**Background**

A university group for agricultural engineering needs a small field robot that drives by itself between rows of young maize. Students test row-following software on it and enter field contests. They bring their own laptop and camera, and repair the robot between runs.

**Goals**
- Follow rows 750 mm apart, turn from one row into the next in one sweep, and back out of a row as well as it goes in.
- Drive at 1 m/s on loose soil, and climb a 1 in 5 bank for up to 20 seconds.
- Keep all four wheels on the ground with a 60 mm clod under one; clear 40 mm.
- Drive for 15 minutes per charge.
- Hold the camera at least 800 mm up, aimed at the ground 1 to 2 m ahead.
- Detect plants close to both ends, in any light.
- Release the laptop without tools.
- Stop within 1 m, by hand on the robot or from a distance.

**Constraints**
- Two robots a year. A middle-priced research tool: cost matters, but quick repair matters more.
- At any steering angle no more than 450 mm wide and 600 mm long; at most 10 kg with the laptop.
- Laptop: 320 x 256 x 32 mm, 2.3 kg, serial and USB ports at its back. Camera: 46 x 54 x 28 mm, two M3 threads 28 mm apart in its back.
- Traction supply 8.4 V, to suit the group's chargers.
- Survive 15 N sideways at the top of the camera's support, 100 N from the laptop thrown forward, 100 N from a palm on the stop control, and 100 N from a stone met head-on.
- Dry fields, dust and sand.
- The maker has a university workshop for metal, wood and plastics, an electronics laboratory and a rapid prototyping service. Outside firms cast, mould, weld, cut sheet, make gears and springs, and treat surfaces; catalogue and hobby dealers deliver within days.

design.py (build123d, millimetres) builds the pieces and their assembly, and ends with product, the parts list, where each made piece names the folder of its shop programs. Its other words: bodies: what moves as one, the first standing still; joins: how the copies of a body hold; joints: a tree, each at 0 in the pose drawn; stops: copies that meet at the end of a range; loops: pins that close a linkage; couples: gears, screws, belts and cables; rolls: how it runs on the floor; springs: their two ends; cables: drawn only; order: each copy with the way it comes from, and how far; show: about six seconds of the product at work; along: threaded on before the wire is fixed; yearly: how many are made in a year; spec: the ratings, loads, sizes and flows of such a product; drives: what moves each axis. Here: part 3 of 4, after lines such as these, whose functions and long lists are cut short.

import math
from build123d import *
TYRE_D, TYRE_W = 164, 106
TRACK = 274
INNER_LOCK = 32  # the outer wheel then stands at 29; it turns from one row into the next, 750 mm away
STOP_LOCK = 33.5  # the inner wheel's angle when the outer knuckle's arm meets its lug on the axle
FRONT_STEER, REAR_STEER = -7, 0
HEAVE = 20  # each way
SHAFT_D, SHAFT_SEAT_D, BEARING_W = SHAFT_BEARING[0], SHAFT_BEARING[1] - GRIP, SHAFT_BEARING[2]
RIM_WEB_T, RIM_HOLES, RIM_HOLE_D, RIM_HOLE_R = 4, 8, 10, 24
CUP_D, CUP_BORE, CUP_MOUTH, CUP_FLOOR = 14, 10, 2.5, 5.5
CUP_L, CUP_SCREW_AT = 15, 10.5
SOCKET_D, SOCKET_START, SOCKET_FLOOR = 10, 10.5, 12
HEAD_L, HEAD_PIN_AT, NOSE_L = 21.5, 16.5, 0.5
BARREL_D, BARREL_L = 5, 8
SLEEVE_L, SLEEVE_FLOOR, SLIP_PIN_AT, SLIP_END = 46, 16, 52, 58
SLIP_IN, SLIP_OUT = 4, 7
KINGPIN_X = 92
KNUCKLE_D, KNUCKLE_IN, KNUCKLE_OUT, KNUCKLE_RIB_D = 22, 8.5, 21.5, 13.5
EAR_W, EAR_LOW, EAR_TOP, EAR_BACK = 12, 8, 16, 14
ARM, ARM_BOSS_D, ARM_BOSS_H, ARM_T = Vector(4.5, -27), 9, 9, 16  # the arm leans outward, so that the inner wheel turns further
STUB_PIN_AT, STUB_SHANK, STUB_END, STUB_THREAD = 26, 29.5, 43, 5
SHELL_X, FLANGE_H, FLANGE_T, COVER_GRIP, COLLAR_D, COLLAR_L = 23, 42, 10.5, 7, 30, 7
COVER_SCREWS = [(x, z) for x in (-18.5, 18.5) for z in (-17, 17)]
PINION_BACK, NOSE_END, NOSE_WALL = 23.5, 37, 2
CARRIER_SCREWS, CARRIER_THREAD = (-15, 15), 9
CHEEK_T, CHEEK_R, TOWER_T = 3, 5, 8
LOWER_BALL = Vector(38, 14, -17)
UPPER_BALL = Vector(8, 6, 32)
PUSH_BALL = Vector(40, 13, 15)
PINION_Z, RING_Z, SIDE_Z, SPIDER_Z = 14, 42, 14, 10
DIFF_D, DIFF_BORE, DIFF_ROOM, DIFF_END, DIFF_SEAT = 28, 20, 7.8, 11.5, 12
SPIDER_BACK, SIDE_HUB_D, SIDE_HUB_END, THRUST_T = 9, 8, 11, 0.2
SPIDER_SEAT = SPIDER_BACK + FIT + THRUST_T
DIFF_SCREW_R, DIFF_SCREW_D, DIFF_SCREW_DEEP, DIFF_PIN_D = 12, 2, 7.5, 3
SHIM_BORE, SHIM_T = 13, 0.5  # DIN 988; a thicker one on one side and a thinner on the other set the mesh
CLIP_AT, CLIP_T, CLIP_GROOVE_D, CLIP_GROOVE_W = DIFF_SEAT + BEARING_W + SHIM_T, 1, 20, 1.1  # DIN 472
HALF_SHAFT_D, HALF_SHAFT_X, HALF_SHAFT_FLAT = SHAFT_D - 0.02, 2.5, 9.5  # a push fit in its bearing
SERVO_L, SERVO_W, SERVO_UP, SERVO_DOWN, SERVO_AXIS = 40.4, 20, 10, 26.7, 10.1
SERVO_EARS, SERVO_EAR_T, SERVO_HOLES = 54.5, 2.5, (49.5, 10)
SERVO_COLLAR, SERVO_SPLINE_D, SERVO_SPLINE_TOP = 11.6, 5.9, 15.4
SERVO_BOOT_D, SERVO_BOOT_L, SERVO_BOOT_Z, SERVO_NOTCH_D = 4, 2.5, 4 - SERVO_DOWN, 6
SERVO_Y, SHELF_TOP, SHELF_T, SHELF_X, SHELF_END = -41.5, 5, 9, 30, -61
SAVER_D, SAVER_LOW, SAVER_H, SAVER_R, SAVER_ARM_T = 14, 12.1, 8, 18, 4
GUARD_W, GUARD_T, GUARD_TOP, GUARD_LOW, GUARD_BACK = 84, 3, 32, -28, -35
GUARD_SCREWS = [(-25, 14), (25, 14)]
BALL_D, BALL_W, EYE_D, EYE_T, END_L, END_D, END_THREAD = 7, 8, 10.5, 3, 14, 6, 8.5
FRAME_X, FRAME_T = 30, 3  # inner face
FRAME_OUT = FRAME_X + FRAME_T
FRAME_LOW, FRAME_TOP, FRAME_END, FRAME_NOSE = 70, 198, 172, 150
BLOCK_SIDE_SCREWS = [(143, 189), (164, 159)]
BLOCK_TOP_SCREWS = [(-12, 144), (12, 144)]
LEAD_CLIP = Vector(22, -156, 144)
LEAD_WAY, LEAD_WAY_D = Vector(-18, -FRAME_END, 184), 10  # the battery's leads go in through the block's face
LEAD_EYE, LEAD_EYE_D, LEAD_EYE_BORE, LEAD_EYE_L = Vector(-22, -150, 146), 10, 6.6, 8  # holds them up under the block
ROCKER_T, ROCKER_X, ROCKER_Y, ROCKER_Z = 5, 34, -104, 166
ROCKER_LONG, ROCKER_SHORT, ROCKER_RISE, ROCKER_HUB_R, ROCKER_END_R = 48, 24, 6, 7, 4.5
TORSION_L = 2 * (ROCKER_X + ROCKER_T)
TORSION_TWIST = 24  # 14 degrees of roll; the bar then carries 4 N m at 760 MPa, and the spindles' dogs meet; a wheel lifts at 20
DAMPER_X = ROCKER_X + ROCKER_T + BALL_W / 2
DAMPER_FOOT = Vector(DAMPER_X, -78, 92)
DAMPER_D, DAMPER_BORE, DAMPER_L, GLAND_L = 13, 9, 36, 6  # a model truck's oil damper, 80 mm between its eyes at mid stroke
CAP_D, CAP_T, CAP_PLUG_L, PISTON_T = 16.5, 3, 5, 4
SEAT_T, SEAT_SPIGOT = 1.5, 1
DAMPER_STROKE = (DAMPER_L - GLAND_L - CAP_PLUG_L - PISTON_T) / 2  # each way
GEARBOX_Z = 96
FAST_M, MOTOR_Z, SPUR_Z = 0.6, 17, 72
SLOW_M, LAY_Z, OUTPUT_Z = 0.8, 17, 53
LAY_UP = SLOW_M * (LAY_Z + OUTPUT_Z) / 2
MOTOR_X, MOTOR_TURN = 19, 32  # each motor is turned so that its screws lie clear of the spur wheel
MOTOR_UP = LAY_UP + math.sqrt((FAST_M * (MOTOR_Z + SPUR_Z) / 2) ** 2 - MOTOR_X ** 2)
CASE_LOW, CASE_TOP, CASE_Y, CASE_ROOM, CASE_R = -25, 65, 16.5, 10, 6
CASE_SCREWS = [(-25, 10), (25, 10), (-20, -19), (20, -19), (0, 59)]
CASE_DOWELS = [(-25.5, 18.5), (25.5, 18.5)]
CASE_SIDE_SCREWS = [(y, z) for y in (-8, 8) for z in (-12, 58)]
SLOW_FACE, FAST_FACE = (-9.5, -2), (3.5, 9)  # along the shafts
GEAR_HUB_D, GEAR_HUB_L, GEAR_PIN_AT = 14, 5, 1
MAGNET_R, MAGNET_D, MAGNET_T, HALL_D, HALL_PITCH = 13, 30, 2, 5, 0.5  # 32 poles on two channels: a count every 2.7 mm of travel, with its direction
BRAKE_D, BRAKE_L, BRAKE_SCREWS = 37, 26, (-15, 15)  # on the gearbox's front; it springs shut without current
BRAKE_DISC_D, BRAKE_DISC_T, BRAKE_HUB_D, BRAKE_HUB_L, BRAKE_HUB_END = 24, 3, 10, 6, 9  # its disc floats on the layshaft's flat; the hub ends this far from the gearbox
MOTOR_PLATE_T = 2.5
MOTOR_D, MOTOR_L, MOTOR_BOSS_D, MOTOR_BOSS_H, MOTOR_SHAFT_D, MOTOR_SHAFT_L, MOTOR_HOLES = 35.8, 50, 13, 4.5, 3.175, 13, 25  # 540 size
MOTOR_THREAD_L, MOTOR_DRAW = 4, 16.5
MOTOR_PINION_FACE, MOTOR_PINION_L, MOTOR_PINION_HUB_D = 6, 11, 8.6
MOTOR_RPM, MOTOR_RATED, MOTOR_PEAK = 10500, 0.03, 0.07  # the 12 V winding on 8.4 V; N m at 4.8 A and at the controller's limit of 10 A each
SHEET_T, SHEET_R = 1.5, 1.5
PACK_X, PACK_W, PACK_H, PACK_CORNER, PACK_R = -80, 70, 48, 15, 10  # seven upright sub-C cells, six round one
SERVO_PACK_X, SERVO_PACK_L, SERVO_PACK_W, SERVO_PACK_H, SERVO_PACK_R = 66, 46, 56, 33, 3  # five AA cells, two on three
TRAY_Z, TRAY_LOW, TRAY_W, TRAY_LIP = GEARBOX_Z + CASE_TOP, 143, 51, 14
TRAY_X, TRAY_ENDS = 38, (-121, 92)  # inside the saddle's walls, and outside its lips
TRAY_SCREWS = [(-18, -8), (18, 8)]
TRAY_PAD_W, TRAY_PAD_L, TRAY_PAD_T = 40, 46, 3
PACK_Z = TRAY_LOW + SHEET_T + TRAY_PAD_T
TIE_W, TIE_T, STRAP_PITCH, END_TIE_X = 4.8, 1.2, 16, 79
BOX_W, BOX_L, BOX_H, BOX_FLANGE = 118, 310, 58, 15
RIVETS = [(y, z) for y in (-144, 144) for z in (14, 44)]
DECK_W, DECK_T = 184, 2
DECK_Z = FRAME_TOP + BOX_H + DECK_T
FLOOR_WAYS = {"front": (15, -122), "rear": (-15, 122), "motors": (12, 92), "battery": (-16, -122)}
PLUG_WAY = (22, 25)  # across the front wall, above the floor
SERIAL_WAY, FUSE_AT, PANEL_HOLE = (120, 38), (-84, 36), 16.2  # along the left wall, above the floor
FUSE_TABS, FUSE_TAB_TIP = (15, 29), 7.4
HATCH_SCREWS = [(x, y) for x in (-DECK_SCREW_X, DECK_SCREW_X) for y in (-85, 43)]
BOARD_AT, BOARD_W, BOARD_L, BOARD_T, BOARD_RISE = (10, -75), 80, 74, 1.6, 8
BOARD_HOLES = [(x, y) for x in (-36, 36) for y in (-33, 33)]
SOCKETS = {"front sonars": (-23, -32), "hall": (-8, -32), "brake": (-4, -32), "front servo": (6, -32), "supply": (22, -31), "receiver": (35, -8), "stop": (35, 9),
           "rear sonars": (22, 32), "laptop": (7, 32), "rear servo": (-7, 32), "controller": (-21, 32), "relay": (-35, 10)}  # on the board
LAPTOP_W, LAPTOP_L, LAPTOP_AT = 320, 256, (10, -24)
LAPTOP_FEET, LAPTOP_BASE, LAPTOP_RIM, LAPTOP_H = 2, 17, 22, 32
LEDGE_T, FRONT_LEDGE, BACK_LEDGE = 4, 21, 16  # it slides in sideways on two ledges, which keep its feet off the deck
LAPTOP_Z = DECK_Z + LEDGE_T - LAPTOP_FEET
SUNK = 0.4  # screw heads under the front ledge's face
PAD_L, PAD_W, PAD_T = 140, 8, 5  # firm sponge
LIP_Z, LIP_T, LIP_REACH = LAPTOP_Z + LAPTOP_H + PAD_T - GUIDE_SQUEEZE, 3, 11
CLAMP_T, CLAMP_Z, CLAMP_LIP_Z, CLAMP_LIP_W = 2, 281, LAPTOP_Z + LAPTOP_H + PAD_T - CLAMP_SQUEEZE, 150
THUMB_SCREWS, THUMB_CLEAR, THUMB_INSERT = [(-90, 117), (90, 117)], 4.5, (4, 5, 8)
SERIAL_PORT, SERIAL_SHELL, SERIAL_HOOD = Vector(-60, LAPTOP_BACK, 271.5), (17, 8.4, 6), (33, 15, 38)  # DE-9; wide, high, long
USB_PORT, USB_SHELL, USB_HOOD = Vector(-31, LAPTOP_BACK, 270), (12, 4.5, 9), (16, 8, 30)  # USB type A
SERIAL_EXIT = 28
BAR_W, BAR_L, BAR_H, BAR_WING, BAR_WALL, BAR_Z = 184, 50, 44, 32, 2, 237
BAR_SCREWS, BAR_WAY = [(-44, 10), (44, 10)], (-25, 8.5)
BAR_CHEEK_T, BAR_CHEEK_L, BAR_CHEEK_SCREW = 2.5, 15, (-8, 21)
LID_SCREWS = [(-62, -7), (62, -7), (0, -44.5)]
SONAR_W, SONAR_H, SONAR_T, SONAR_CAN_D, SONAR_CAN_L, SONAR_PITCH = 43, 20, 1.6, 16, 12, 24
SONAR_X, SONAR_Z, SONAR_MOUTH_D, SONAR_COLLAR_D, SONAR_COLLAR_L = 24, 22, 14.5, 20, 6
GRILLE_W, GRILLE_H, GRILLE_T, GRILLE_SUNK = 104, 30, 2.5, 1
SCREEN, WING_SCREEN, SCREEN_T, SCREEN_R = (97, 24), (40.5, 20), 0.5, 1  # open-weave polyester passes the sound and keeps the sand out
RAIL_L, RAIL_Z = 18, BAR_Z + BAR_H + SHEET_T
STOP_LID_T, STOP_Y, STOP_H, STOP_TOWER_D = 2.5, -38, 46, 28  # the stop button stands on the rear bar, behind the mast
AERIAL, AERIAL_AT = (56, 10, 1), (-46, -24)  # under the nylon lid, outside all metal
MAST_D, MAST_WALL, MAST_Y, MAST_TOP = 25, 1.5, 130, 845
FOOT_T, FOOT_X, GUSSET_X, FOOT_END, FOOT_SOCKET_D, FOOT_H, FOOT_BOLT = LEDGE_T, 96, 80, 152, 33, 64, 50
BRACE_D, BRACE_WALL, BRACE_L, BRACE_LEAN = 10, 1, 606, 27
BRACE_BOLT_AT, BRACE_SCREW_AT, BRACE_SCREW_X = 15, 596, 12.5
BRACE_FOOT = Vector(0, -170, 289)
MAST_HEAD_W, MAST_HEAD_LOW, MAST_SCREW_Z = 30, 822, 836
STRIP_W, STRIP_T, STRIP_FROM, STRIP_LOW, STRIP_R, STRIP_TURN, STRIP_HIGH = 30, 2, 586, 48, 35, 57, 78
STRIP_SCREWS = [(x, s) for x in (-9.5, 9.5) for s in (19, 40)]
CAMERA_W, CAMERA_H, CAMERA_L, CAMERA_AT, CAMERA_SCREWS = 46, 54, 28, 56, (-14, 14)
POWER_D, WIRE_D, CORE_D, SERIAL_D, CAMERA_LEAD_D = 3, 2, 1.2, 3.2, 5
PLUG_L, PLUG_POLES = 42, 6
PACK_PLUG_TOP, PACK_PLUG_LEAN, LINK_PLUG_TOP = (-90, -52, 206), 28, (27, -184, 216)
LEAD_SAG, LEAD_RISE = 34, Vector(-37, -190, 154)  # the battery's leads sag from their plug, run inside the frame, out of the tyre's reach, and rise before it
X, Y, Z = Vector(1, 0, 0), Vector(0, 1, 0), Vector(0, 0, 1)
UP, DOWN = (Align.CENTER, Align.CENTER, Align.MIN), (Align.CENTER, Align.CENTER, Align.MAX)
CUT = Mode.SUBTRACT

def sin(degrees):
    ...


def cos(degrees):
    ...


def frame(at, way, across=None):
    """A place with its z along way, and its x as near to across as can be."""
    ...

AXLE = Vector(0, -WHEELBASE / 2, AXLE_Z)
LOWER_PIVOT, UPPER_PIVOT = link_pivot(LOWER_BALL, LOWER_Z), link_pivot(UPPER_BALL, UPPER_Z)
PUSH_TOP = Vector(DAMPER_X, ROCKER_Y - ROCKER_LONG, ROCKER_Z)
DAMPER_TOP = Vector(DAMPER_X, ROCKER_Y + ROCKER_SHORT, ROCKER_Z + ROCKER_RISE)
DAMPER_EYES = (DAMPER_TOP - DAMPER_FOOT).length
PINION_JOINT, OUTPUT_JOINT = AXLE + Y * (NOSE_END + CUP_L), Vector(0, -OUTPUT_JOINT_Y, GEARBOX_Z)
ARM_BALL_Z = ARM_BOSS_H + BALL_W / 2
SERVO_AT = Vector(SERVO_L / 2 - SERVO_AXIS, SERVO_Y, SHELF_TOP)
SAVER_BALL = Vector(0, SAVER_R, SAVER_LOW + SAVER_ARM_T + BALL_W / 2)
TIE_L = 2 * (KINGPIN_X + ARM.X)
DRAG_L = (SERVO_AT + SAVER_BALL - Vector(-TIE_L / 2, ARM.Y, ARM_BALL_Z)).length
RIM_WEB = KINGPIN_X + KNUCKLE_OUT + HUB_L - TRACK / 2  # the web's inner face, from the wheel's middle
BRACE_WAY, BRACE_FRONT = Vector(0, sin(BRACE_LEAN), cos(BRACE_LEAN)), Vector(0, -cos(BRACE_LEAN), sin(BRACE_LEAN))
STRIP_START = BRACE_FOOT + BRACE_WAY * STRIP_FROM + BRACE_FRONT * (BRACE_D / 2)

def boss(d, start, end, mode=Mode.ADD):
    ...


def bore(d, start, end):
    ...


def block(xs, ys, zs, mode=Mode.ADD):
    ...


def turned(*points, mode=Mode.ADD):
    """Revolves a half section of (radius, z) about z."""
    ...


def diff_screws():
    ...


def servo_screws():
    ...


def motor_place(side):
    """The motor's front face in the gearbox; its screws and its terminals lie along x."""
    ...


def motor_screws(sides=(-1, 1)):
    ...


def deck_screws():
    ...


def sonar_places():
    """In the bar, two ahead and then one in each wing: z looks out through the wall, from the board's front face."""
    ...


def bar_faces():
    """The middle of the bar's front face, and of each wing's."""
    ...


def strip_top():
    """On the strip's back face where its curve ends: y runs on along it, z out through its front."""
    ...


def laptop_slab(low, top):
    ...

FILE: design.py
def make_laptop_palm_rest():
    with BuildPart() as rest:
        laptop_slab(LAPTOP_BASE, LAPTOP_RIM - 1.5)
        with Locations(Z * (LAPTOP_RIM - 1.5)):
            Box(LAPTOP_W - 8, LAPTOP_L - 8, 1.5, align=UP)  # the seam under the lid
    return rest.part


def make_laptop_lid():
    with BuildPart() as lid:
        laptop_slab(LAPTOP_RIM, LAPTOP_H)
        fillet(lid.edges().group_by(Axis.Z)[-1], 5)
    return lid.part


def make_camera():
    """Its back lies on z = 0 and it looks along z."""
    with BuildPart() as camera:
        with BuildSketch():
            RectangleRounded(CAMERA_W, CAMERA_H, 9)
        extrude(amount=CAMERA_L)
        fillet(camera.edges().group_by(Axis.Z)[-1], 5)
        turned((0, CAMERA_L), (14, CAMERA_L), (12, CAMERA_L + 4), (6, CAMERA_L + 4), (4.5, CAMERA_L + 1), (0, CAMERA_L + 1))  # focusing ring
        boss(12, (9, CAMERA_H / 2 - 1, 12), (9, CAMERA_H / 2 + 8, 12))  # cap on the second port
        block((-14, -6), (CAMERA_H / 2 - 7, CAMERA_H), (10, 14), CUT)  # socket
        for y in CAMERA_SCREWS:
            bore(3, Y * y, Y * y + Z * 6)
    return camera.part


def make_camera_lens():
    with BuildPart() as lens:
        boss(9, Z * (CAMERA_L + 1), Z * (CAMERA_L + 2))
    return lens.part


def make_camera_plug():
    with BuildPart() as plug:
        for y, size in ((0, (15, 10)), (20, (15, 10)), (38, (9, 8))):
            with BuildSketch(Plane.XZ.offset(-y)):
                RectangleRounded(*size, 3)
        loft(ruled=True)
        block((-4.02, 4.02), (-6.5, 0), (-2.02, 2.02))
    return plug.part


# Where each copy sits, what it moves with, and the order in which the robot goes together

PLACES, BODIES, JOINS, JOINTS, LOOPS, COUPLES, STOPS, SPRINGS, DRIVES, WHEELS, CABLES = {}, {"frame": []}, [], [], [], [], [], [], [], [], []
ORDER, BENCH = [], [[]]
ENDS = {"front": Location(), "rear": Rot(Z=180)}


def numbers(v):
    """Fine enough for the axes of a universal joint to meet in one point."""
    return [round(c, 11) + 0 for c in Vector(v)]


def point(place, at=(0, 0, 0)):
    return (place * Pos(Vector(at))).position


def way(place, along):
    return point(place, along) - place.position


def copy(piece, body, place):
    PLACES.setdefault(piece, []).append(place)
    name = f"{piece}-{len(PLACES[piece])}"
    BODIES.setdefault(body, []).append(name)
    return name


def put(names, come_from=None, travel=30, **how):
    BENCH[-1].append({"put": names, **({"from": numbers(come_from.normalized()), "travel": travel} if come_from is not None else {}), **how})


def fit(piece, body, place, come_from=None, travel=30, **joins):
    """A copy that goes in by itself, from a direction in its own frame; joins: press=, glue= and so on."""
    name = copy(piece, body, place)
    put([name], None if come_from is None else way(place, come_from), travel)
    JOINS.extend([name, other, kind] for kind, others in joins.items() for other in ([others] if isinstance(others, str) else others))
    return name


def fasten(piece, body, at, head, travel=30):
    """A screw whose head looks toward head. Screws, set screws and studs in tapped metal go in with medium threadlocker."""
    return fit(piece, body, frame(at, head), Z, travel)


def begin():
    BENCH.append([])


def finish(name):
    ORDER.append({"group": name, "steps": BENCH.pop()})
    return ["@" + name]


def joint(name, kind, on, moves, at, axis, **more):
    JOINTS.append({"name": name, "type": kind, "on": on, "moves": moves, "at": numbers(at), "axis": numbers(axis.normalized()), **more})


def loop(first, second, at):
    LOOPS.append({"between": [first, second], "at": numbers(at), "type": "ball"})


def pin_loop(barrel, cup, at):
    """A universal joint's pin carries the torque at both of its ends."""
    LOOPS.extend({"between": [barrel, cup], "at": numbers(at + Z * end), "axis": [0, 0, 1]} for end in (-BARREL_D / 2, BARREL_D / 2))


def couple(follows, drive, ratio, follower, driver):
    COUPLES.append({"follows": follows, "drive": drive, "ratio": ratio, "between": [follower, driver]})


def cable(d, finish, *corners, starts_on="frame", loose=()):
    """Runs from corner to corner and rounds each as widely as its legs allow; the loose corners span from the moving body to the frame."""
    corners = [Vector(corner) for corner in corners]
    legs = [b - a for a, b in zip(corners, corners[1:])]
    ways = [leg.normalized() for leg in legs]
    turns = [0] + [math.tan(math.radians(a.get_angle(b)) / 2) for a, b in zip(ways, ways[1:])] + [0]
    radii = [leg.length / max(turns[k] + turns[k + 1], 0.01) for k, leg in enumerate(legs)]
    through = [(starts_on, corners[0], ways[0])]
    for k in range(1, len(legs)):
        cut, body = min(radii[k - 1], radii[k]) * turns[k], starts_on if loose and k <= loose[0] else "frame"
        through.append((body, corners[k] - ways[k - 1] * cut, ways[k - 1]))
        if k not in loose:
            through.append((body, corners[k] + ways[k] * cut, ways[k]))
    through.append(("frame", corners[-1], ways[-1]))
    through = [this for this, after in zip(through, through[1:]) if (after[1] - this[1]).length > 1.5] + through[-1:]
    CABLES.append({"d": d, "finish": finish, "through": [[body, numbers(at), numbers(heading)] for body, at, heading in through]})


def ribbon(finishes, *corners, across=X + Y + Z, **how):
    """Thin cores side by side, cut level at both ends."""
    corners = [Vector(corner) for corner in corners]
    for k, finish in enumerate(finishes):
        aside = across * 0.72 * CORE_D * (k - (len(finishes) - 1) / 2)
        first, last = (end + aside.project_to_plane(Plane((0, 0, 0), z_dir=end - before)) for end, before in (corners[:2], corners[:-3:-1]))
        cable(CORE_D, finish, first, *[corner + aside for corner in corners[1:-1]], last, **how)


def bearing(size, place, shaft_body, seat_body, come_from, shaft=None, housing=None, travel=20):
    inner, outer = copy(f"Bearing {size} inner", shaft_body, place), copy(f"Bearing {size} outer", seat_body, place)
    put([inner, outer], way(place, come_from), travel)
    JOINS.extend([ring, other, "press"] for ring, other in ((inner, shaft), (outer, housing)) if other)
    return inner


def ball_end(body, holder, at, toward, bolt):
    """A ball end on the rod of body; its ball is bolted to holder."""
    put([copy("Ball end", body, frame(at, toward, bolt)), copy("Pivot ball", holder, frame(at, bolt))], -toward, 12)


def rod(piece, body, first, second):
    """A rod with two ball ends, built aside; each end is (body, centre, bolt's direction)."""
    along = (second[1] - first[1]).normalized()
    begin()
    fit(piece, body, frame(first[1] + along * END_L, along))
    ball_end(body, first[0], first[1], along, first[2])
    ball_end(body, second[0], second[1], -along, second[2])
    return finish(body)


def mesh_phase(phase, teeth, mate, line):
    """The angle of a tooth of the mate, which lies in the direction line from a wheel with a tooth at phase."""
    return line + 180 + teeth / mate * (line - phase) + 180 / mate


def steered_ball(steer):
    """The arm's ball on the knuckle that the drag link works."""
    return mirrored(ARM, -1).rotate(Axis.Z, steer) - X * KINGPIN_X


def tied_angle(steer):
    """How far the tie rod turns the other knuckle."""
    ball = steered_ball(steer) - X * KINGPIN_X
    swing = math.acos((ARM.length ** 2 + ball.length ** 2 - TIE_L ** 2) / (2 * ARM.length * ball.length))
    return math.degrees(math.atan2(ball.Y, ball.X) + swing - math.atan2(ARM.Y, ARM.X))


def steering_locks(inner=INNER_LOCK):
    return -inner, -tied_angle(-inner)


def saver_angle(steer):
    """How far the servo is turned when the knuckles are."""
    ball = steered_ball(steer) - Vector(SERVO_AT.X, SERVO_AT.Y)
    reach = DRAG_L ** 2 - (SHELF_TOP + SAVER_BALL.Z - ARM_BALL_Z) ** 2
    swing = math.acos((SAVER_R ** 2 + ball.length ** 2 - reach) / (2 * SAVER_R * ball.length))
    return math.degrees(math.atan2(ball.Y, ball.X) - swing) - 90


def stance(steer=0, ridge=(0, 0)):
    """The rear axle steers against the front one, and a ridge under one track lifts the right and the left rockers by those angles.
    There is no centre differential, so the axles mirror each other: their universal joints then keep in step, and no tyre has to slip."""
    right, left = ridge
    servos = {f"{name} steering": saver_angle(lock) - saver_angle(drawn) for name, drawn, lock in (("front", FRONT_STEER, steer), ("rear", REAR_STEER, -tied_angle(steer)))}
    return {**servos, "front heave": right, "front twist": left - right, "rear heave": left, "rear twist": right - left}


def fit_gearbox():
    case, motors = Pos(Z * GEARBOX_Z), {}
    on_y = lambda x, y, z, phase=0: case * frame((x, y, z), Y, Z) * Rot(Z=phase)
    lay_phase = mesh_phase(180, OUTPUT_Z, LAY_Z, 0)
    begin()
    shaft = fit("Output shaft", "output shaft", on_y(0, 0, 0, 180))
    wheel = fit("Output wheel", "output shaft", on_y(0, 0, 0, 180), -Z, 45)
    fit("Pin 2x14", "output shaft", frame((0, GEAR_PIN_AT, GEARBOX_Z - 7), Z), Z, press=[shaft, wheel])
    fit("Magnet", "output shaft", on_y(0, SLOW_FACE[0], 0), -Z, 25, glue=wheel)
    output = finish("output shaft")
    begin()
    lay = fit("Layshaft", "layshaft", on_y(0, 0, LAY_UP, lay_phase))
    spur = fit("Spur wheel", "layshaft", on_y(0, 0, LAY_UP, lay_phase), Z)
    fit("Pin 2x14", "layshaft", on_y(0, 0, LAY_UP, lay_phase) * frame((-7, 0, GEAR_PIN_AT), X), Z, press=[lay, spur])
    layshaft = finish("layshaft")
    begin()
    rear = fit("Gearbox rear", "frame", case)
    rings = [(bearing(686, on_y(0, CASE_ROOM, z), body, "frame", -Z, housing=rear), mate) for z, body, mate in ((0, "output shaft", shaft), (LAY_UP, "layshaft", lay))]
    rear_half = finish("gearbox rear")
    begin()
    plate = fit("Motor plate", "frame", case * frame(Y * (CASE_Y + MOTOR_PLATE_T), -Y, X))
    for x, z in CASE_DOWELS:
        fit("Pin 3x26", "frame", case * frame((x, CASE_Y + MOTOR_PLATE_T, z), -Y), Z, 10, press=plate)
    motor_plate = finish("motor plate")
    begin()
    front = fit("Gearbox front", "frame", case)
    fit("Hall switch", "frame", case * frame((MAGNET_R, -CASE_Y, 0), -Y), Z)
    rings += [(bearing(686, on_y(0, -CASE_ROOM - BEARING_W, z), body, "frame", Z, housing=front), mate) for z, body, mate in ((0, "output shaft", shaft), (LAY_UP, "layshaft", lay))]
    JOINS.extend([ring, mate, "press"] for ring, mate in rings)
    put(output, Y, 50)
    put(layshaft, Y, 50)
    put(rear_half, Y, 40)
    put(motor_plate, Y, 40)
    for x, z in CASE_SCREWS:
        fasten("Tapping screw 2.9x32", "frame", point(case, (x, CASE_Y + MOTOR_PLATE_T, z)), Y, 60)
    put([copy("Brake", "frame", case * frame((0, -CASE_Y, LAY_UP), -Y, X)), copy("Brake disc", "layshaft", on_y(0, -CASE_Y - BRAKE_HUB_END, LAY_UP, lay_phase))], -Y, 30)
    for x in BRAKE_SCREWS:
        fasten("Tapping screw 2.9x32", "frame", point(case, (x, -CASE_Y - BRAKE_L, LAY_UP)), -Y, 40)
    for name, side in (("left motor", -1), ("right motor", 1)):
        x, face = side * MOTOR_X, case * motor_place(side)
        place = on_y(x, FAST_FACE[0] - 0.5, MOTOR_UP, mesh_phase(lay_phase, SPUR_Z, MOTOR_Z, math.degrees(math.atan2(x, MOTOR_UP - LAY_UP))))
        begin()
        put([can := copy("Motor", "frame", face), rotor := copy("Motor shaft", name, face)])
        pinion = fit("Motor pinion", name, place, -Z)
        fit("Set screw M3x3", name, place * frame((MOTOR_SHAFT_D / 2 + 3, 0, (MOTOR_PINION_FACE + MOTOR_PINION_L) / 2), X), Z, 8)
        motors[side] = finish(name)
        joint(name, "hinge", "frame", name, face.position, Y)
        couple(name, "layshaft", -SPUR_Z / MOTOR_Z, pinion, spur)
        DRIVES.append({"joint": name, "by": [can, rotor], "rated": MOTOR_RATED, "peak": MOTOR_PEAK, "speed": 6 * MOTOR_RPM})
    joint("drive", "hinge", "frame", "output shaft", case.position, Y, after=stance())
    joint("layshaft", "hinge", "frame", "layshaft", point(case, Z * LAY_UP), Y)
    couple("layshaft", "drive", -OUTPUT_Z / LAY_Z, lay, wheel)
    return finish("gearbox"), motors


def cup_places(name, end):
    """Each drive cup has its pin upright and its set screw underneath."""
    return {"output shaft": end * frame(OUTPUT_JOINT, -Y, -X), f"{name} pinion": end * frame(PINION_JOINT, Y, X)}


def lock_cups(name, end):
    for body, place in cup_places(name, end).items():
        fit("Set screw M4x5", body, place * frame((0, CUP_D / 2, -CUP_SCREW_AT), Y), Z, 10)


def fit_barrel(body, head):
    """Across the ball, with its hole upright."""
    across = way(head, X)
    fit("Joint barrel", body, frame(head.position - across * BARREL_L / 2, across, Z), Z, 15)


def fit_differential(name, axle):
    case_body = f"{name} differential"
    right, left = (axle * frame((0, 0, 0), X * side, Y) for side in (1, -1))
    begin()
    case = fit("Differential case", case_body, right * Rot(Z=90))
    fit("Side gear washer", case_body, right * Pos(Z * (DIFF_ROOM - THRUST_T)), -Z)
    sides = {1: fit("Side gear", f"{name} half shaft 1", right, -Z)}
    for up in (1, -1):
        fit("Spider washer", case_body, axle * frame(Z * up * (SPIDER_SEAT - THRUST_T), Z * up, X), -X)
    spiders = [fit("Spider gear", f"{name} spider {k}", axle * frame((0, 0, 0), Z * up, X), -X) for k, up in ((1, 1), (2, -1))]
    fit("Pin 3x26", case_body, axle * frame(-Z * 13, Z), Z, press=case)
    sides[2] = fit("Side gear", f"{name} half shaft 2", left, Z)
    fit("Side gear washer", case_body, left * Pos(Z * (DIFF_ROOM - THRUST_T)), Z)
    ring = fit("Ring gear", case_body, left, Z)
    for at in diff_screws():
        fit("Cap screw M2x8", case_body, left * Pos(at + Z * (DIFF_END - DIFF_SCREW_D)), Z, 20)
    middle, across = axle.position, way(axle, X)
    joint(case_body, "hinge", f"{name} axle", case_body, middle, across)
    for k in (1, 2):
        joint(f"{name} half shaft {k}", "hinge", case_body, f"{name} half shaft {k}", point(axle, X * (3 - 2 * k) * DIFF_SEAT), across)
        joint(f"{name} spider {k}", "hinge", case_body, f"{name} spider {k}", point(axle, Z * (3 - 2 * k) * 7), Z * (3 - 2 * k))
        couple(f"{name} spider {k}", f"{name} half shaft 1", -SIDE_Z / SPIDER_Z, spiders[k - 1], sides[1])
    couple(f"{name} half shaft 2", f"{name} spider 1", SPIDER_Z / SIDE_Z, sides[2], spiders[0])
    return finish(case_body), case, ring


def fit_final_drive(name, axle):
    """The mesh is shimmed on the bench, where it can be seen and felt."""
    body, pinion_body = f"{name} axle", f"{name} pinion"
    differential, case, ring = fit_differential(name, axle)
    nose = axle * frame((0, 0, 0), Y, -Z)
    begin()
    carrier = fit("Bevel carrier", body, axle)
    inner = bearing(626, nose * Pos(Z * PINION_BACK), pinion_body, body, -Z, housing=carrier, travel=40)
    outer = bearing(686, nose * Pos(Z * (NOSE_END - BEARING_W)), pinion_body, body, Z, housing=carrier)
    pinion = fit("Bevel pinion", pinion_body, nose, -Z, 60, press=[inner, outer])
    put(differential, way(axle, -Y), 50)
    for side, journal in ((1, case), (-1, ring)):
        place = axle * frame((0, 0, 0), X * side, Y)
        bearing(6800, place * Pos(Z * DIFF_SEAT), f"{name} differential", body, Z, shaft=journal)
        fit("Shim", body, place * Pos(Z * (CLIP_AT - SHIM_T)), Z, 10)
        fit("Bore circlip", body, place * Pos(Z * CLIP_AT), Z, 10, snap=carrier)
    joint(pinion_body, "hinge", body, pinion_body, point(axle, Y * PINION_BACK), way(axle, Y))
    couple(f"{name} differential", pinion_body, PINION_Z / RING_Z, ring, pinion)
    return finish(f"{name} final drive")

def fit_corner(name, k, straight, steer):
    """Half shaft, universal joint and knuckle; x of straight points out from the kingpin."""
    knuckle, shaft, barrel, wheel = (f"{name} {what} {k}" for what in ("knuckle", "half shaft", "barrel", "wheel"))
    steer, *locks = [tied_angle(angle) if k == 1 else angle for angle in (steer, *steering_locks(STOP_LOCK))]
    turned_place = straight * Rot(Z=steer * way(straight, Z).Z)
    head = straight * frame((0, 0, 0), X, Y)
    stub_place = turned_place * frame((0, 0, 0), X, Y)
    begin()
    ball = fit("Joint head", shaft, head)
    axle_shaft = fit("Half shaft", shaft, head * Pos(Z * (HALF_SHAFT_X - KINGPIN_X)), -Z)
    fit("Pin 2x10", shaft, head * frame((-5, 0, -HEAD_PIN_AT), X), Z, 15, press=[ball, axle_shaft])
    fit_barrel(barrel, head)
    stub = fit("Stub axle", wheel, stub_place, Z)
    fit("Pin 2x14", wheel, stub_place * frame(-Y * 7, Y), Z, 20, press=stub)
    begin()
    body = fit("Knuckle", knuckle, turned_place)
    bearing(688, stub_place * Pos(Z * KNUCKLE_IN), wheel, knuckle, -Z, stub, body)
    bearing(688, stub_place * Pos(Z * (KNUCKLE_OUT - BEARING_W)), wheel, knuckle, Z, stub, body)
    put(finish(knuckle), way(stub_place, Z), 55)
    fit("Wheel hub", wheel, stub_place * Pos(Z * KNUCKLE_OUT), Z)
    fit("Pin 2x14", wheel, stub_place * frame(Z * STUB_PIN_AT - Y * 7, Y), Z, 20, press=stub)
    travel = [round(lock - steer, 1) for lock in locks]
    joint(f"{name} kingpin {k}", "hinge", f"{name} axle", knuckle, straight.position, Z, range=travel)
    joint(wheel, "hinge", knuckle, wheel, point(stub_place, Z * (KNUCKLE_IN + KNUCKLE_OUT) / 2), way(stub_place, Z) * math.copysign(1, way(stub_place, Z).X))
    joint(barrel, "hinge", shaft, barrel, straight.position, way(head, X))
    pin_loop(barrel, wheel, straight.position)
    return finish(f"{name} corner {k}"), turned_place, body, travel[k - 1]


def fit_steering(name, axle, knuckles, steer):
    body, arm = f"{name} axle", f"{name} servo"
    case = axle * Pos(SERVO_AT)
    saver = case * Rot(Z=saver_angle(steer))
    servo, output = copy("Servo", body, case), copy("Servo output", arm, case)
    put([servo, output], Z, 60)
    for at in servo_screws():
        fasten("Tapping screw 2.9x9.5", body, point(axle, at + Z * SERVO_EAR_T), Z)
    fit("Servo saver", arm, saver, Z, press=output)  # it sits on a spline, under a screw, and its overload spring is not drawn
    fasten("Button screw M3x6", arm, point(saver, Z * (SERVO_SPLINE_TOP + 2)), Z)
    low = [(f"{name} knuckle {k}", point(knuckles[k], ARM) - Z * ARM_BALL_Z, Z) for k in (1, 2)]
    high = [(arm, point(saver, SAVER_BALL), Z), (f"{name} knuckle 2", point(knuckles[2], ARM) + Z * ARM_BALL_Z, Z)]
    for piece, ends, side in (("Tie rod", low, -1), ("Drag link", high, 1)):
        link = f"{name} {piece.lower()}"
        put(rod(piece, link, *ends), Z * side, 40)
        for holder, at, _ in ends:
            fasten("Button screw M3x12" if holder == arm else "Thread-forming button screw M3x16", holder, at + Z * side * BALL_W / 2, Z * side)
        rod_joints(link, *ends, swing(8, 8, 35 if side < 0 else 55), axis=Z)  # it turns on its upright screws, and rocks a little on its balls
    joint(f"{name} steering", "hinge", body, arm, case.position, Z, range=sorted(round(saver_angle(lock) - saver_angle(steer), 1) for lock in steering_locks()))
    DRIVES.append({"joint": f"{name} steering", "by": [servo, output], "rated": 0.7, "peak": 2, "speed": 375})
    fit("Axle guard", body, axle, -Y, 50)
    for x, z in GUARD_SCREWS:
        fasten("Bright screw 2.9x9.5", body, point(axle, (x, SHELF_END - GUARD_T, z)), way(axle, -Y))


def swing(tilt, lean, turn=5):
    return {"tilt": [-tilt, tilt], "lean": [-lean, lean], "turn": [-turn, turn]}


def rod_joints(body, first, second, limits, axis=None):
    joint(body, "ball", first[0], body, first[1], second[1] - first[1] if axis is None else axis, range=limits)
    loop(body, second[0], second[1])


def fit_axle(name, axle, steer):
    body, final_drive = f"{name} axle", fit_final_drive(name, axle)
    straight = {1: axle * Pos(X * KINGPIN_X), 2: axle * Pos(-X * KINGPIN_X) * Rot(Y=180)}
    corners = {k: fit_corner(name, k, straight[k], steer) for k in (1, 2)}
    begin()
    housing = fit("Axle housing", body, axle)
    put(final_drive, way(axle, -Y), 70)
    for x in CARRIER_SCREWS:
        fasten("Button screw M3x10", body, point(axle, (x, NOSE_END + NOSE_WALL, 0)), way(axle, Y))
    fit("Axle cover", body, axle, -Y, 40)
    for x, z in COVER_SCREWS:
        fasten("Tapping screw 2.9x16", body, point(axle, (x, -COVER_GRIP, z)), way(axle, -Y), 75)
    for k, (corner, _, knuckle, stop) in corners.items():  # it slides in by hand, and is turned until its flat finds the side gear
        bearing(686, straight[k] * frame(-X * (HEAD_L + BEARING_W), X), f"{name} half shaft {k}", body, Z, housing=housing, travel=40)
        put(corner, way(straight[k], X), 110)
        for up in (-1, 1):
            fasten("Kingpin", f"{name} knuckle {k}", straight[k].position + Z * up * EAR_TOP, Z * up)
        STOPS.append({"joint": f"{name} kingpin {k}", "at": stop, "between": [knuckle, housing]})
    knuckles = {k: corner[1] for k, corner in corners.items()}
    fit_steering(name, axle, knuckles, steer)
    return finish(body), knuckles


def fit_propeller_shaft(name, end):
    inner, outer = point(end, OUTPUT_JOINT), point(end, PINION_JOINT)
    along, across = (outer - inner).normalized(), way(end, X)
    head, tail = frame(inner, -along, across), frame(outer, along, across)
    shaft, sleeve, first, second = (f"{name} {what}" for what in ("slip shaft", "slip sleeve", "gearbox barrel", "pinion barrel"))
    begin()
    ball = fit("Joint head", shaft, head)
    slip = fit("Slip shaft", shaft, frame(inner + along * SOCKET_FLOOR, along, across), Z)
    fit("Pin 2x10", shaft, head * frame((-5, 0, -HEAD_PIN_AT), X), Z, 15, press=[ball, slip])
    tube = fit("Slip sleeve", sleeve, tail, Z)
    pin = fit("Pin 2x10", shaft, head * frame((-5, 0, -SLIP_PIN_AT), X), Z, 15, press=slip)
    fit_barrel(first, head)
    fit_barrel(second, tail)
    for body, place in cup_places(name, end).items():  # both joints are pinned on the bench, with the cup in a V-block
        cup = fit("Drive cup", body, place, -Z)
        fit("Pin 2x14", body, place * frame(-Y * CUP_D / 2, Y), Z, 20, press=cup)
    put(finish(f"{name} propeller shaft"), way(end, -Y), 120)
    joint(first, "hinge", "output shaft", first, inner, Z)
    joint(shaft, "hinge", first, shaft, inner, across)
    joint(sleeve, "slide", shaft, sleeve, inner + along * SLIP_PIN_AT, along, range=[-SLIP_IN, SLIP_OUT])
    joint(second, "hinge", sleeve, second, outer, across)
    pin_loop(second, f"{name} pinion", outer)
    STOPS.extend({"joint": sleeve, "at": at, "between": [tube, pin]} for at in (-SLIP_IN, SLIP_OUT))


def mirrored(at, side):
    return Vector(side * at.X, at.Y, at.Z)


def fit_links(name, end):
    across, axle = way(end, X), f"{name} axle"
    for level, pivot, ball in (("upper", UPPER_PIVOT, UPPER_BALL), ("lower", LOWER_PIVOT, LOWER_BALL)):
        for k, side in ((1, 1), (2, -1)):
            body, ends = f"{name} {level} link {k}", (("frame", point(end, mirrored(pivot, side)), across), (axle, point(end, mirrored(AXLE + ball, side)), across))
            put(rod("Link rod", body, *ends), (ends[1][1] - ends[0][1]).cross(across).cross(across) * -1, 120)
            if side > 0:
                put([copy("Link post", "frame", end * frame(pivot - X * BALL_W / 2, -X))], -Z, 60)
            fasten("Button screw M3x20", "frame", point(end, (side * FRAME_OUT, pivot.Y, pivot.Z)), across * side)
            if (level, k) == ("lower", 1):
                joint(body, "ball", "frame", body, ends[0][1], ends[1][1] - ends[0][1], range=swing(12, 12, 10))
                joint(axle, "ball", body, axle, ends[1][1], way(end, Y), range=swing(15, 15, 15))
            else:
                rod_joints(body, *ends, swing(12, 12))


def bolt_ball(body, at, head, grip, length, nut_from=None):
    """A bolt and its lock nut through a grip that is centred on at; where there is no room behind it, the nut is held in place first."""
    nut = copy("Lock nut M3", body, frame(at - head * grip / 2, -head))
    if nut_from is not None:
        put([nut], nut_from, 40)
    fasten(f"Button screw M3x{length}", body, at + head * grip / 2, head, length + 3)
    if nut_from is None:
        put([nut], -head, 20)


def fit_damper(name, k, top, foot, across):
    body, rod_body = f"{name} damper {k}", f"{name} damper rod {k}"
    along = (top - foot).normalized()
    at = lambda s: frame(foot + along * s, along, across)
    cap_at, rod_at = DAMPER_EYES - END_L - CAP_T, END_L + SEAT_T + SEAT_SPIGOT
    begin()
    put([tube := copy("Damper body", body, at(cap_at - DAMPER_L)), piston := copy("Damper rod", rod_body, at(rod_at))])
    spring = fit("Coil spring", body, at(END_L + SEAT_T), -Z, 60)
    fit("Spring seat", rod_body, at(END_L), -Z, 15)
    ball_end(body, f"{name} rocker {k}", top, -along, across)
    ball_end(rod_body, "frame", foot, along, across)
    joint(body, "ball", f"{name} rocker {k}", body, top, -along, range=swing(8, 24))
    joint(rod_body, "slide", body, rod_body, at(cap_at - DAMPER_L).position, along, range=[-DAMPER_STROKE, DAMPER_STROKE])
    loop(rod_body, "frame", foot)
    STOPS.extend({"joint": rod_body, "at": at, "between": [piston, tube]} for at in (-DAMPER_STROKE, DAMPER_STROKE))
    SPRINGS.append({"copy": spring, "from": [rod_body, numbers(at(END_L + SEAT_T).position)], "to": [body, numbers(at(cap_at).position)]})
    return finish(body)


def fit_rockers(name, end):
    across, spindles = way(end, X), []
    for k, side in ((1, 1), (2, -1)):
        rocker, outer = f"{name} rocker {k}", end * frame((side * TORSION_L / 2, ROCKER_Y, ROCKER_Z), -X * side, Y * side)
        pin = lambda: fit("Spring pin", rocker, frame(point(outer, Z * ROCKER_T / 2) - Z * 7, Z), Z, 20, press=[arm, spindles[-1], bar])
        begin()
        spindles.append(fit("Rocker spindle", rocker, outer))
        arm = fit("Rocker", rocker, end * frame((ROCKER_X if side > 0 else -TORSION_L / 2, ROCKER_Y, ROCKER_Z), X, Y), Z * side, 10, press=spindles[-1])
        if side > 0:
            bar = fit("Torsion bar", rocker, outer, -Z, TORSION_L + 5)
            pin()
        put(finish(rocker), across * side, TORSION_L + 5)
    pin()
    reach, pivot = int(math.degrees(math.asin(HEAVE / ROCKER_LONG))), point(end, (0, ROCKER_Y, ROCKER_Z))
    joint(f"{name} heave", "hinge", "frame", f"{name} rocker 1", pivot + across * FRAME_X / 2, -across, range=[-reach, reach], holds_by="load")  # the ground moves it, against the coil springs
    joint(f"{name} twist", "hinge", f"{name} rocker 1", f"{name} rocker 2", pivot - across * FRAME_X / 2, -across, range=[-TORSION_TWIST, TORSION_TWIST], flexes=bar)
    STOPS.extend({"joint": f"{name} twist", "at": at, "between": spindles} for at in (-TORSION_TWIST, TORSION_TWIST))


def fit_suspension(name, end):
    across, axle = way(end, X), f"{name} axle"
    bolt_ball(axle, point(end, AXLE + mirrored(UPPER_BALL, 0)), across, TOWER_T + 2 * BALL_W, 30)
    for side in (1, -1):
        bolt_ball(axle, point(end, AXLE + mirrored(LOWER_BALL, side)), across * side, BALL_W + 2 * CHEEK_T, 20, -Z)
    fit_rockers(name, end)
    for k, side in ((1, 1), (2, -1)):
        rocker, out = f"{name} rocker {k}", across * side
        ends = (rocker, point(end, mirrored(PUSH_TOP, side)), across), (axle, point(end, AXLE + mirrored(PUSH_BALL, side)), across)
        put(rod("Pushrod", f"{name} pushrod {k}", *ends), way(end, Y + Z), 22)
        rod_joints(f"{name} pushrod {k}", *ends, swing(24, 8))
        fasten("Button screw M3x12", rocker, ends[0][1] + out * BALL_W / 2, out)
        bolt_ball(axle, ends[1][1], out, BALL_W + 2 * CHEEK_T, 20, way(end, Z * 2 - Y))
        top, foot = point(end, mirrored(DAMPER_TOP, side)), point(end, mirrored(DAMPER_FOOT, side))
        fit("Spacer M3x6", "frame", frame(foot - out * (DAMPER_X - FRAME_OUT), out), Z)
        put(fit_damper(name, k, top, foot, across), out, 40)
        fasten("Button screw M3x12", rocker, top + out * BALL_W / 2, out)
        grip = DAMPER_X + BALL_W / 2 - FRAME_X
        bolt_ball("frame", foot + out * (BALL_W - grip) / 2, out, grip, 22)


def fit_wheels(name, knuckles):
    for k, knuckle in knuckles.items():
        body, hub = f"{name} wheel {k}", knuckle * frame(X * (TRACK / 2 - KINGPIN_X), X, Y)
        tread = frame(hub.position, way(hub, Z) * math.copysign(1, way(hub, Z).X), -Y)  # all four point the same way
        begin()
        put([tyre := copy("Tyre", body, tread), copy("Foam insert", body, tread)])
        fit("Rim", body, hub, Z, TYRE_W, glue=tyre)
        put(finish(body), way(hub, Z), 90)
        fit("Washer M5", body, hub * Pos(Z * (RIM_WEB + RIM_WEB_T)), Z, 70)
        fit("Lock nut M5", body, hub * Pos(Z * (RIM_WEB + RIM_WEB_T + 1)), Z, 70)
        WHEELS.append([body, tyre])


def fit_frame():
    gearbox, motors = fit_gearbox()
    put(gearbox)
    for side in (1, -1):
        if side < 0:
            for end in ENDS.values():
                fit("Pivot tube", "frame", frame(point(end, (0, ROCKER_Y, ROCKER_Z)), X), -Z, 20)
        fit("Frame side", "frame", frame(X * side * FRAME_X, X * side, Y * side), Z, 40)
        for y, z in CASE_SIDE_SCREWS:
            fasten("Tapping screw 2.9x9.5", "frame", (side * FRAME_OUT, y, GEARBOX_Z + z), X * side)
    for end in ENDS.values():
        fit("End block", "frame", end, -Y, 50)
        for y, z in BLOCK_SIDE_SCREWS:
            for side in (1, -1):
                fasten("Thread-forming countersunk screw M3x10", "frame", point(end, (side * FRAME_OUT, -y, z)), way(end, X * side))
    for side, motor in motors.items():  # it goes in and out through the frame's window, with its pinion on
        put(motor, path=[[0, MOTOR_DRAW, 0], [side * 45, 0, 0]])
        for x, z in motor_screws([side]):
            fasten("Button screw M3x6", "frame", (x, CASE_Y, GEARBOX_Z + z), -Y, 42)


def fit_battery():
    put([tray := copy("Battery tray", "frame", Pos(Z * TRAY_Z))], path=[[0, 0, TRAY_Z - TRAY_LOW + 1], [TRAY_ENDS[0] - TRAY_ENDS[1], 0, 0]])
    for x, y in TRAY_SCREWS:
        fasten("Tapping screw 2.9x9.5", "frame", (x, y, TRAY_Z + SHEET_T), Z, 50)
    straps = [PACK_X + side * STRAP_PITCH / 2 for side in (1, -1)]
    for piece, at, tie, places in (("Drive pack", PACK_X, "Pack strap", straps), ("Servo pack", SERVO_PACK_X, "End tie", [END_TIE_X])):
        fit("Tray pad", "frame", Pos(at, 0, PACK_Z - TRAY_PAD_T), Z, 20, glue=tray)
        pack = fit(piece, "frame", Pos(at, 0, PACK_Z), Z, 60)
        for x in places:
            put([strap := copy(tie, "frame", Pos(x, 0, TRAY_LOW))], in_place="tied")
            JOINS.extend([strap, held, "tie"] for held in (pack, tray))


FLOOR = FRAME_TOP + SHEET_T
UNITS = {"Speed controller": (-38, 8), "Main relay": (-36, 70), "Stop receiver": (38, 66)}  # on the box's floor
BARS = {name: end * Pos(0, -BOX_L / 2, BAR_Z) for name, end in ENDS.items()}
FUSE = frame((-BOX_W / 2, FUSE_AT[0], FRAME_TOP + FUSE_AT[1]), -X, Z)
STOP = BARS["rear"] * Pos(0, STOP_Y, BAR_H + STOP_H) * Rot(Z=90)


def fit_box():
    begin()
    box = fit("Electronics box", "frame", Pos(Z * FRAME_TOP))
    for x, y in deck_screws() + HATCH_SCREWS:
        fit("Clinch nut M3", "frame", frame((x, y, FRAME_TOP + BOX_H - SHEET_T), -Z), Z, 5, press=box)
    for side in (-1, 1):
        for y, z in RIVETS:
            fit("Rivet", "frame", frame((side * (BOX_W / 2 + SHEET_T), y, FRAME_TOP + z), X * side), Z, 10)
    for x, y in BOARD_HOLES:
        fit("Standoff M3x8", "frame", Pos(BOARD_AT[0] + x, BOARD_AT[1] + y, FRAME_TOP), -Z, 12, press=box)
    for name, (x, y) in FLOOR_WAYS.items():
        fit("Small grommet" if name == "rear" else "Grommet", "frame", Pos(x, y, FRAME_TOP), Z, 10)
    fit("Small grommet", "frame", frame((-BOX_W / 2, SERIAL_WAY[0], FRAME_TOP + SERIAL_WAY[1]), X), -Z, 10)
    fit("Plug grommet", "frame", frame((PLUG_WAY[0], -BOX_L / 2, FRAME_TOP + PLUG_WAY[1]), Y), -Z, 10)
    fit("Fuse holder", "frame", FUSE, Z, 40)
    fit("Fuse holder nut", "frame", FUSE * Pos(-Z * (SHEET_T + 4)), -Z, 40)
    put(finish("box"), Z, 30)
    for side in (-1, 1):
        for x, y in BLOCK_TOP_SCREWS:
            fasten("Tapping screw 2.9x9.5", "frame", (x, side * y, FLOOR), Z, 70)
    for name, place in BARS.items():
        begin()
        bar = fit("Sonar bar", "frame", place)
        for sonar in reversed(sonar_places()):
            put([board := copy("Sonar", "frame", place * sonar)], path=[numbers(way(place * sonar, -Z) * (SONAR_COLLAR_L - BAR_WALL + 0.3)), [0, 0, 40]])
            JOINS.append([board, bar, "glue"])  # silicone round each can
        front, *wings = bar_faces()
        for piece in ("Sonar screen", "Sonar grille"):
            fit(piece, "frame", place * front * Pos(-Z * GRILLE_SUNK), Z, 10, glue=bar)
        for wing in wings:
            fit("Wing screen", "frame", place * wing * Pos(-Z * SCREEN_T), Z, 10, glue=bar)
        put(finish(f"{name} sonar bar"), way(place, -Y), 30)
        for x, z in BAR_SCREWS:
            fasten("Tapping screw 2.9x9.5", "frame", point(place, (x, SHEET_T, z)), way(place, Y))
    fit("Bar lid", "frame", BARS["front"] * Pos(Z * BAR_H), Z)
    fasten("Tapping screw 2.9x9.5", "frame", point(BARS["front"], (*LID_SCREWS[2], BAR_H + SHEET_T)), Z)
    put([copy("Interface board", "frame", Pos(*BOARD_AT, FRAME_TOP + BOARD_RISE))], path=[[0, 0, 4], [0, 45, 0], [0, 0, 60]])
    for x, y in BOARD_HOLES:
        fasten("Button screw M3x6", "frame", (BOARD_AT[0] + x, BOARD_AT[1] + y, FRAME_TOP + BOARD_RISE + BOARD_T), Z, 60)
    for piece, at in UNITS.items():
        fit(piece, "frame", Pos(*at, FLOOR), Z, 70, glue=box)  # on double-sided tape, which peels off; the controller's conducts its 2 W into the box
    fit("Deck", "frame", Pos(Z * (DECK_Z - DECK_T)), Z, 40)
    fit("Hatch lid", "frame", Pos(Z * DECK_Z), Z, 40)
    for x, y in HATCH_SCREWS:
        fasten("Button screw M3x10", "frame", (x, y, DECK_Z + SHEET_T), Z)


def screw_cheeks(bar):
    for side in (-1, 1):
        fasten("Bright screw 2.9x9.5", "frame", point(bar, (side * (BAR_W / 2 + BAR_CHEEK_T), *BAR_CHEEK_SCREW)), way(bar, X * side))


def fit_stop():
    bar = BARS["rear"]
    begin()
    housing = fit("Stop housing", "frame", bar)
    put([copy("Stop button", "frame", STOP), copy("Stop button head", "frame", STOP)], Z, 40)
    fit("Stop button nut", "frame", STOP * Pos(-Z * (STOP_LID_T + 4)), -Z, STOP_H)
    fit("Aerial", "frame", bar * Pos(*AERIAL_AT, BAR_H - AERIAL[2]), -Z, 10, glue=housing)
    put(finish("stop"), Z, 40)
    for x, y in LID_SCREWS[:2]:
        fasten("Tapping screw 2.9x9.5", "frame", point(bar, (x, y, BAR_H + STOP_LID_T)), Z)
    screw_cheeks(bar)


def padded(piece, place, side, lip_z):
    """Rail or clamp, with its pad stuck under the lip."""
    begin()
    holder = fit(piece, "frame", place)
    fit("Clamp pad", "frame", Pos(0, LAPTOP_AT[1] + side * (LAPTOP_L / 2 - LIP_REACH + PAD_W / 2), lip_z - PAD_T), -Z, 10, glue=holder)
    return finish(piece.lower())


def fit_cradle():
    put(padded("Clamp rail", Location(), -1, LIP_Z), Z, 50)
    foot = fit("Mast foot", "frame", Location(), Z, 110)
    for x, y in deck_screws():
        if y > 0:
            fasten("Button screw M3x10", "frame", (x, y, DECK_Z + FOOT_T), Z, 60)
        else:
            fasten("Countersunk screw M3x10", "frame", (x, y, DECK_Z + LEDGE_T - SUNK), Z, 60)
    for x, y in LID_SCREWS[:2]:
        fasten("Tapping screw 2.9x16", "frame", (x, y - BOX_L / 2, RAIL_Z + 5), Z)
    screw_cheeks(BARS["front"])
    for x, y in THUMB_SCREWS:
        fit("Insert M4", "frame", Pos(x, y, CLAMP_Z), Z, 15, press=foot)


def fit_laptop():
    place = Pos(*LAPTOP_AT, LAPTOP_Z)
    put(laptop := [copy(piece, "frame", place) for piece in ("Laptop base", "Laptop palm rest", "Laptop lid")], X, LAPTOP_W)
    for piece, port in (("Serial plug", SERIAL_PORT), ("USB plug", USB_PORT)):
        put([plug := copy(piece, "frame", Pos(port))], path=[[0, 10, 0], [0, 0, 40]])
        JOINS.append([plug, laptop[0], "press"])  # it is plugged in, and held by its shell and contacts
    put(padded("Laptop clamp", Pos(Z * CLAMP_Z), 1, CLAMP_LIP_Z), path=[[0, 0, 12], [0, -30, 0], [0, 0, 40]])
    for x, y in THUMB_SCREWS:
        fit("Thumb screw", "frame", Pos(x, y, CLAMP_Z + CLAMP_T), Z)


STRIP = Location(Plane(STRIP_START, x_dir=X, z_dir=BRACE_FRONT))
CAMERA = STRIP * strip_top() * Pos(0, CAMERA_AT, STRIP_T)
CAMERA_PLUG = CAMERA * Pos(-10, CAMERA_H / 2, 12)
TIES = {"Long cable tie": 345, "Short cable tie": 455}


def fit_mast():
    axis = Vector(0, MAST_Y, DECK_Z)
    mast = fit("Mast", "frame", Pos(axis + Z * FOOT_T), Z, 80)
    bolt = axis + Z * FOOT_BOLT
    fasten("Cap screw M4x40", "frame", bolt + Y * FOOT_SOCKET_D / 2, Y, 50)
    fit("Lock nut M4", "frame", frame(bolt - Y * FOOT_SOCKET_D / 2, -Y), Z, 12)
    fit("Mast head", "frame", Location(), Z, 40)
    fasten("Bright screw 2.9x9.5", "frame", (-MAST_HEAD_W / 2, MAST_Y, MAST_SCREW_Z), -X)
    put([copy("Brace", "frame", frame(BRACE_FOOT, BRACE_WAY, X))], BRACE_FRONT, 40)
    bolt_ball("frame", BRACE_FOOT + BRACE_WAY * BRACE_BOLT_AT, X, BRACE_D + 6, 22)
    fasten("Tapping screw 2.9x25", "frame", BRACE_FOOT + BRACE_WAY * BRACE_SCREW_AT + X * BRACE_SCREW_X, X)
    begin()
    fit("Camera strip", "frame", STRIP)
    put([camera := copy("Camera", "frame", CAMERA), copy("Camera lens", "frame", CAMERA)], way(CAMERA, Z), 20)
    for y in CAMERA_SCREWS:
        fit("Button screw M3x6", "frame", CAMERA * frame((0, y, -STRIP_T), -Z), Z, 15)
    fit("Camera plug", "frame", CAMERA_PLUG, Y, press=camera)  # it is plugged in, and held by its contacts
    put(finish("camera"), BRACE_FRONT, 40)
    for x, s in STRIP_SCREWS:
        fit("Bright screw 2.9x9.5", "frame", STRIP * Pos(x, s, STRIP_T), Z, 15)
    for piece, z in TIES.items():
        put([tie := copy(piece, "frame", Pos(0, MAST_Y, z))], in_place="tied")
        JOINS.append([tie, mast, "tie"])


RED, BLACK, GREY = "red plastic", "black rubber", "light grey plastic"
POLES = ((RED, 1), (BLACK, -1))
THREE_CORES, FOUR_CORES = (BLACK, RED, GREY), (BLACK, RED, GREY, "yellow plastic")


def socket(name, height, pin=0):
    """The last two corners of a lead that comes down to the board from that height."""
    at = Vector(BOARD_AT) + Vector(SOCKETS[name]) + (Y if abs(SOCKETS[name][0]) > 30 else X) * pin
    return at + Z * height, at + Z * (FRAME_TOP + BOARD_RISE + BOARD_T)


def floor_way(name, x, y, low, high):
    at = Vector(FLOOR_WAYS[name]) + Vector(x, y)
    return at + Z * low, at + Z * FRAME_TOP, at + Z * high


def unit(name, x, y, z):
    return Vector(UNITS[name]) + Vector(x, y, FLOOR + z)


def wire_drive():
    plug = frame(PACK_PLUG_TOP, (sin(PACK_PLUG_LEAN), 0, -cos(PACK_PLUG_LEAN)))
    fit("Pack plug", "frame", plug, Y)
    controller, relay = (lambda *at: unit("Speed controller", *at)), (lambda *at: unit("Main relay", *at))
    fuse_in, fuse_out = (point(FUSE, (0, FUSE_TAB_TIP, -depth)) for depth in FUSE_TABS)
    low = FLOOR + 14
    onward = {1: ((fuse_in.X, -104, low), (fuse_in.X, -52, low), (fuse_in.X, -52, fuse_in.Z), fuse_in), -1: ((fuse_in.X - 4, -107, low), controller(-10, -40, 9), controller(-10, -23, 9))}
    for finish, s in POLES:
        pole, apart = (lambda z: point(plug, (s * PLUG_POLES / 2, 0, z))), 1.6 * s
        outlet, inlet = Vector(PACK_X - 19 + 3 * s, -4, PACK_Z + PACK_H), LEAD_WAY + Z * apart
        sag = pole(PLUG_L + LEAD_SAG)
        cable(POWER_D, finish, outlet, outlet + Z * (30 + apart), pole(-22), pole(0))
        cable(POWER_D, finish, pole(PLUG_L), sag, (LEAD_EYE.X + apart, sag.Y + apart, sag.Z), LEAD_EYE + Vector(2 * apart, 45), *[LEAD_EYE + Y * y - Z * apart for y in (14, 0, -26)],
              LEAD_RISE - (Y + Z) * apart, (LEAD_RISE.X, LEAD_RISE.Y - apart, inlet.Z), inlet - Y * 8, inlet + Y * 12, *floor_way("battery", 0, -apart, 179 + apart, low), *onward[s])
        cable(POWER_D, finish, controller(8 * s, 23, 7), controller(8 * s, 34, 7), controller(8 * s, 34, 38), relay(7 * s, -8, 38), relay(7 * s, -8, 26))  # plus to the make contact, minus to the break contact
    cable(POWER_D, RED, fuse_out, controller(8, -36, fuse_out.Z - FLOOR), controller(8, -36, 9), controller(8, -23, 9))
    for side in (-1, 1):
        for finish, s in POLES:  # plus to the relay's common, minus to its break contact
            terminal, high = point(Pos(Z * GEARBOX_Z) * motor_place(side), (11.8 * s, 0, -MOTOR_L - 6)), 42 + 2 * side
            tab = (-1.8 * side, 8) if s > 0 else (-7 - 1.8 * side, -4.5)
            cable(POWER_D, finish, terminal, terminal + Y * (17 - 2 * s), *floor_way("motors", 1.6 * side, -1.6 * s, 180, FLOOR + high), relay(*tab, high), relay(*tab, 26))


def wire_servos():
    plug = frame(LINK_PLUG_TOP, -Z)
    fit("Pack plug", "frame", plug, Y)
    wall = lambda x, y, z: Vector(PLUG_WAY[0] + x, y, FRAME_TOP + PLUG_WAY[1] + z)
    for finish, s in POLES:
        pole = lambda z: point(plug, (s * PLUG_POLES / 2, 0, z))
        outlet, middle, under = Vector(SERVO_PACK_X - SERVO_PACK_L / 2, -12 - 1.2 * s, PACK_Z + SERVO_PACK_H - 8), 3 + 1.2 * s, FRAME_NOSE - 3
        cable(WIRE_D, finish, outlet, (middle, outlet.Y, outlet.Z), (middle, -70, outlet.Z), (middle, -98, under), (middle, LINK_PLUG_TOP[1] + 1.2 * s, under), pole(PLUG_L + 15 + 2 * s), pole(PLUG_L))
        cable(WIRE_D, finish, pole(0), pole(-8.5), wall(1.3 * s, -168, 1), wall(1.3 * s, -138, 0), *socket("supply", 228, 2 * s))
    for name, end in ENDS.items():
        lead = lambda *at: point(end, at)
        case = AXLE + Vector(SERVO_L / 2 + SERVO_BOOT_L, SERVO_Y, SHELF_TOP + SERVO_BOOT_Z)
        ribbon(THREE_CORES, lead(*case), lead(34, case.Y, case.Z), lead(34, case.Y, 104), lead(34, case.Y - 6, 158), *[lead(*LEAD_CLIP + Y * y) for y in (-22, -6, 6, 18)],
              *floor_way(name, *((0.9, -0.9) if name == "front" else (0, 0)), 145, 232 if name == "front" else 244), *socket(f"{name} servo", 232 if name == "front" else 244), across=way(end, X + Y + Z), starts_on=f"{name} axle", loose=(3, 4))


def wire_controls():
    hall = Vector(MAGNET_R, -CASE_Y - 6, GEARBOX_Z)
    ribbon(FOUR_CORES, hall, hall - Y * 7, hall + Vector(11.5, -15, 28), hall + Vector(11.5, -15, 44), (13, -118, 150), *floor_way("front", -0.9, 0.9, 178, 226), *socket("hall", 226))  # round the brake
    brake = Vector(8, -CASE_Y - BRAKE_L, GEARBOX_Z + LAY_UP + 10)
    ribbon((RED, BLACK), brake, brake - Y * 15.5, (9, -117, 150), *floor_way("front", -2, 2, 180, 217), *socket("brake", 217))
    ribbon(THREE_CORES, unit("Speed controller", 14, -23, 12), unit("Speed controller", 14, -32, 14), unit("Speed controller", 18, -38, 30), *socket("controller", 229))
    ribbon(FOUR_CORES, unit("Stop receiver", 5, -21, 8), unit("Stop receiver", 5, -36, 8), unit("Stop receiver", 10, -60, 32), *socket("receiver", 231))
    bush = lambda bar, x, z=0: [point(bar, (BAR_WAY[0] + x, y, BAR_WAY[1] + z)) for y in (-11, 24)]
    rear = BARS["rear"]
    for finish, s in POLES:
        tab = point(STOP, (0, 4 * s, -34))
        cable(WIRE_D, finish, tab, tab - Z * 17, point(rear, (-8 - 2 * s, -18, BAR_H - 5)), *bush(rear, 5, 1.2 * s), (40, 80, 224 + 1.5 * s), *socket("stop", 224 + 1.5 * s, -1.25 * s))
        cable(WIRE_D, finish, unit("Main relay", 14, 2 * s - 6, 22), unit("Main relay", 24 + s, 2 * s - 6, 22), (-14 + s, -20, 225 + 1.5 * s), *socket("relay", 225 + 1.5 * s, -1.25 * s))
    aerial = point(rear, (*AERIAL_AT, BAR_H - AERIAL[2]))
    cable(CORE_D, BLACK, aerial, aerial - Z * 8, *bush(rear, -5), unit("Stop receiver", 0, 32, 8), unit("Stop receiver", 0, 21, 8))  # coaxial
    hood, wall = SERIAL_PORT + Vector(-SERIAL_HOOD[0] / 2, SERIAL_EXIT), Vector(-BOX_W / 2, SERIAL_WAY[0], FRAME_TOP + SERIAL_WAY[1])
    out = -FOOT_X - 8
    cable(SERIAL_D, BLACK, hood, (out, hood.Y, hood.Z), (out, wall.Y, wall.Z), wall, wall + X * 66, (17, 60, 250), *socket("laptop", 250))
    for name, bar in BARS.items():
        left, right, left_wing, right_wing = [bar * place for place in sonar_places()]
        header = lambda sonar, x, back: (point(sonar, (x, 6.25, -SONAR_T - 3)), point(sonar, (x, 6.25, -SONAR_T - 3 - back)))
        ribbon(FOUR_CORES, *header(left, 0, 10), *bush(bar, 0), *socket(f"{name} sonars", BAR_Z + BAR_WAY[1] - 3))
        for first, second in ((left_wing, left), (left, right), (right, right_wing)):
            ribbon(FOUR_CORES, *header(first, 4, 12), *reversed(header(second, -4, 12)))


def wire_camera():
    behind, port = MAST_Y + (MAST_D + CAMERA_LEAD_D) / 2 + 0.2, USB_PORT + Y * USB_HOOD[2]
    tie = TIES["Short cable tie"]
    bight = [(-2, behind + 3, 560), (2, behind + 6, 515), (24, behind + 30, 525), (24, behind + 30, 582), (62, behind + 10, 578), (56, behind + 4, 530)]  # spare length
    cable(CAMERA_LEAD_D, GREY, point(CAMERA_PLUG, Y * 38), point(CAMERA_PLUG, Y * 75), (-8, 120, 1010), (-6, behind + 12, 900), (-4, behind + 3, 700), *bight,
          (0, behind, tie + 18), (0, behind, tie), (0, behind, tie - 14), (-42, behind - 4, 400), (-33, port.Y + 16, 320), port + Y * 16, port)
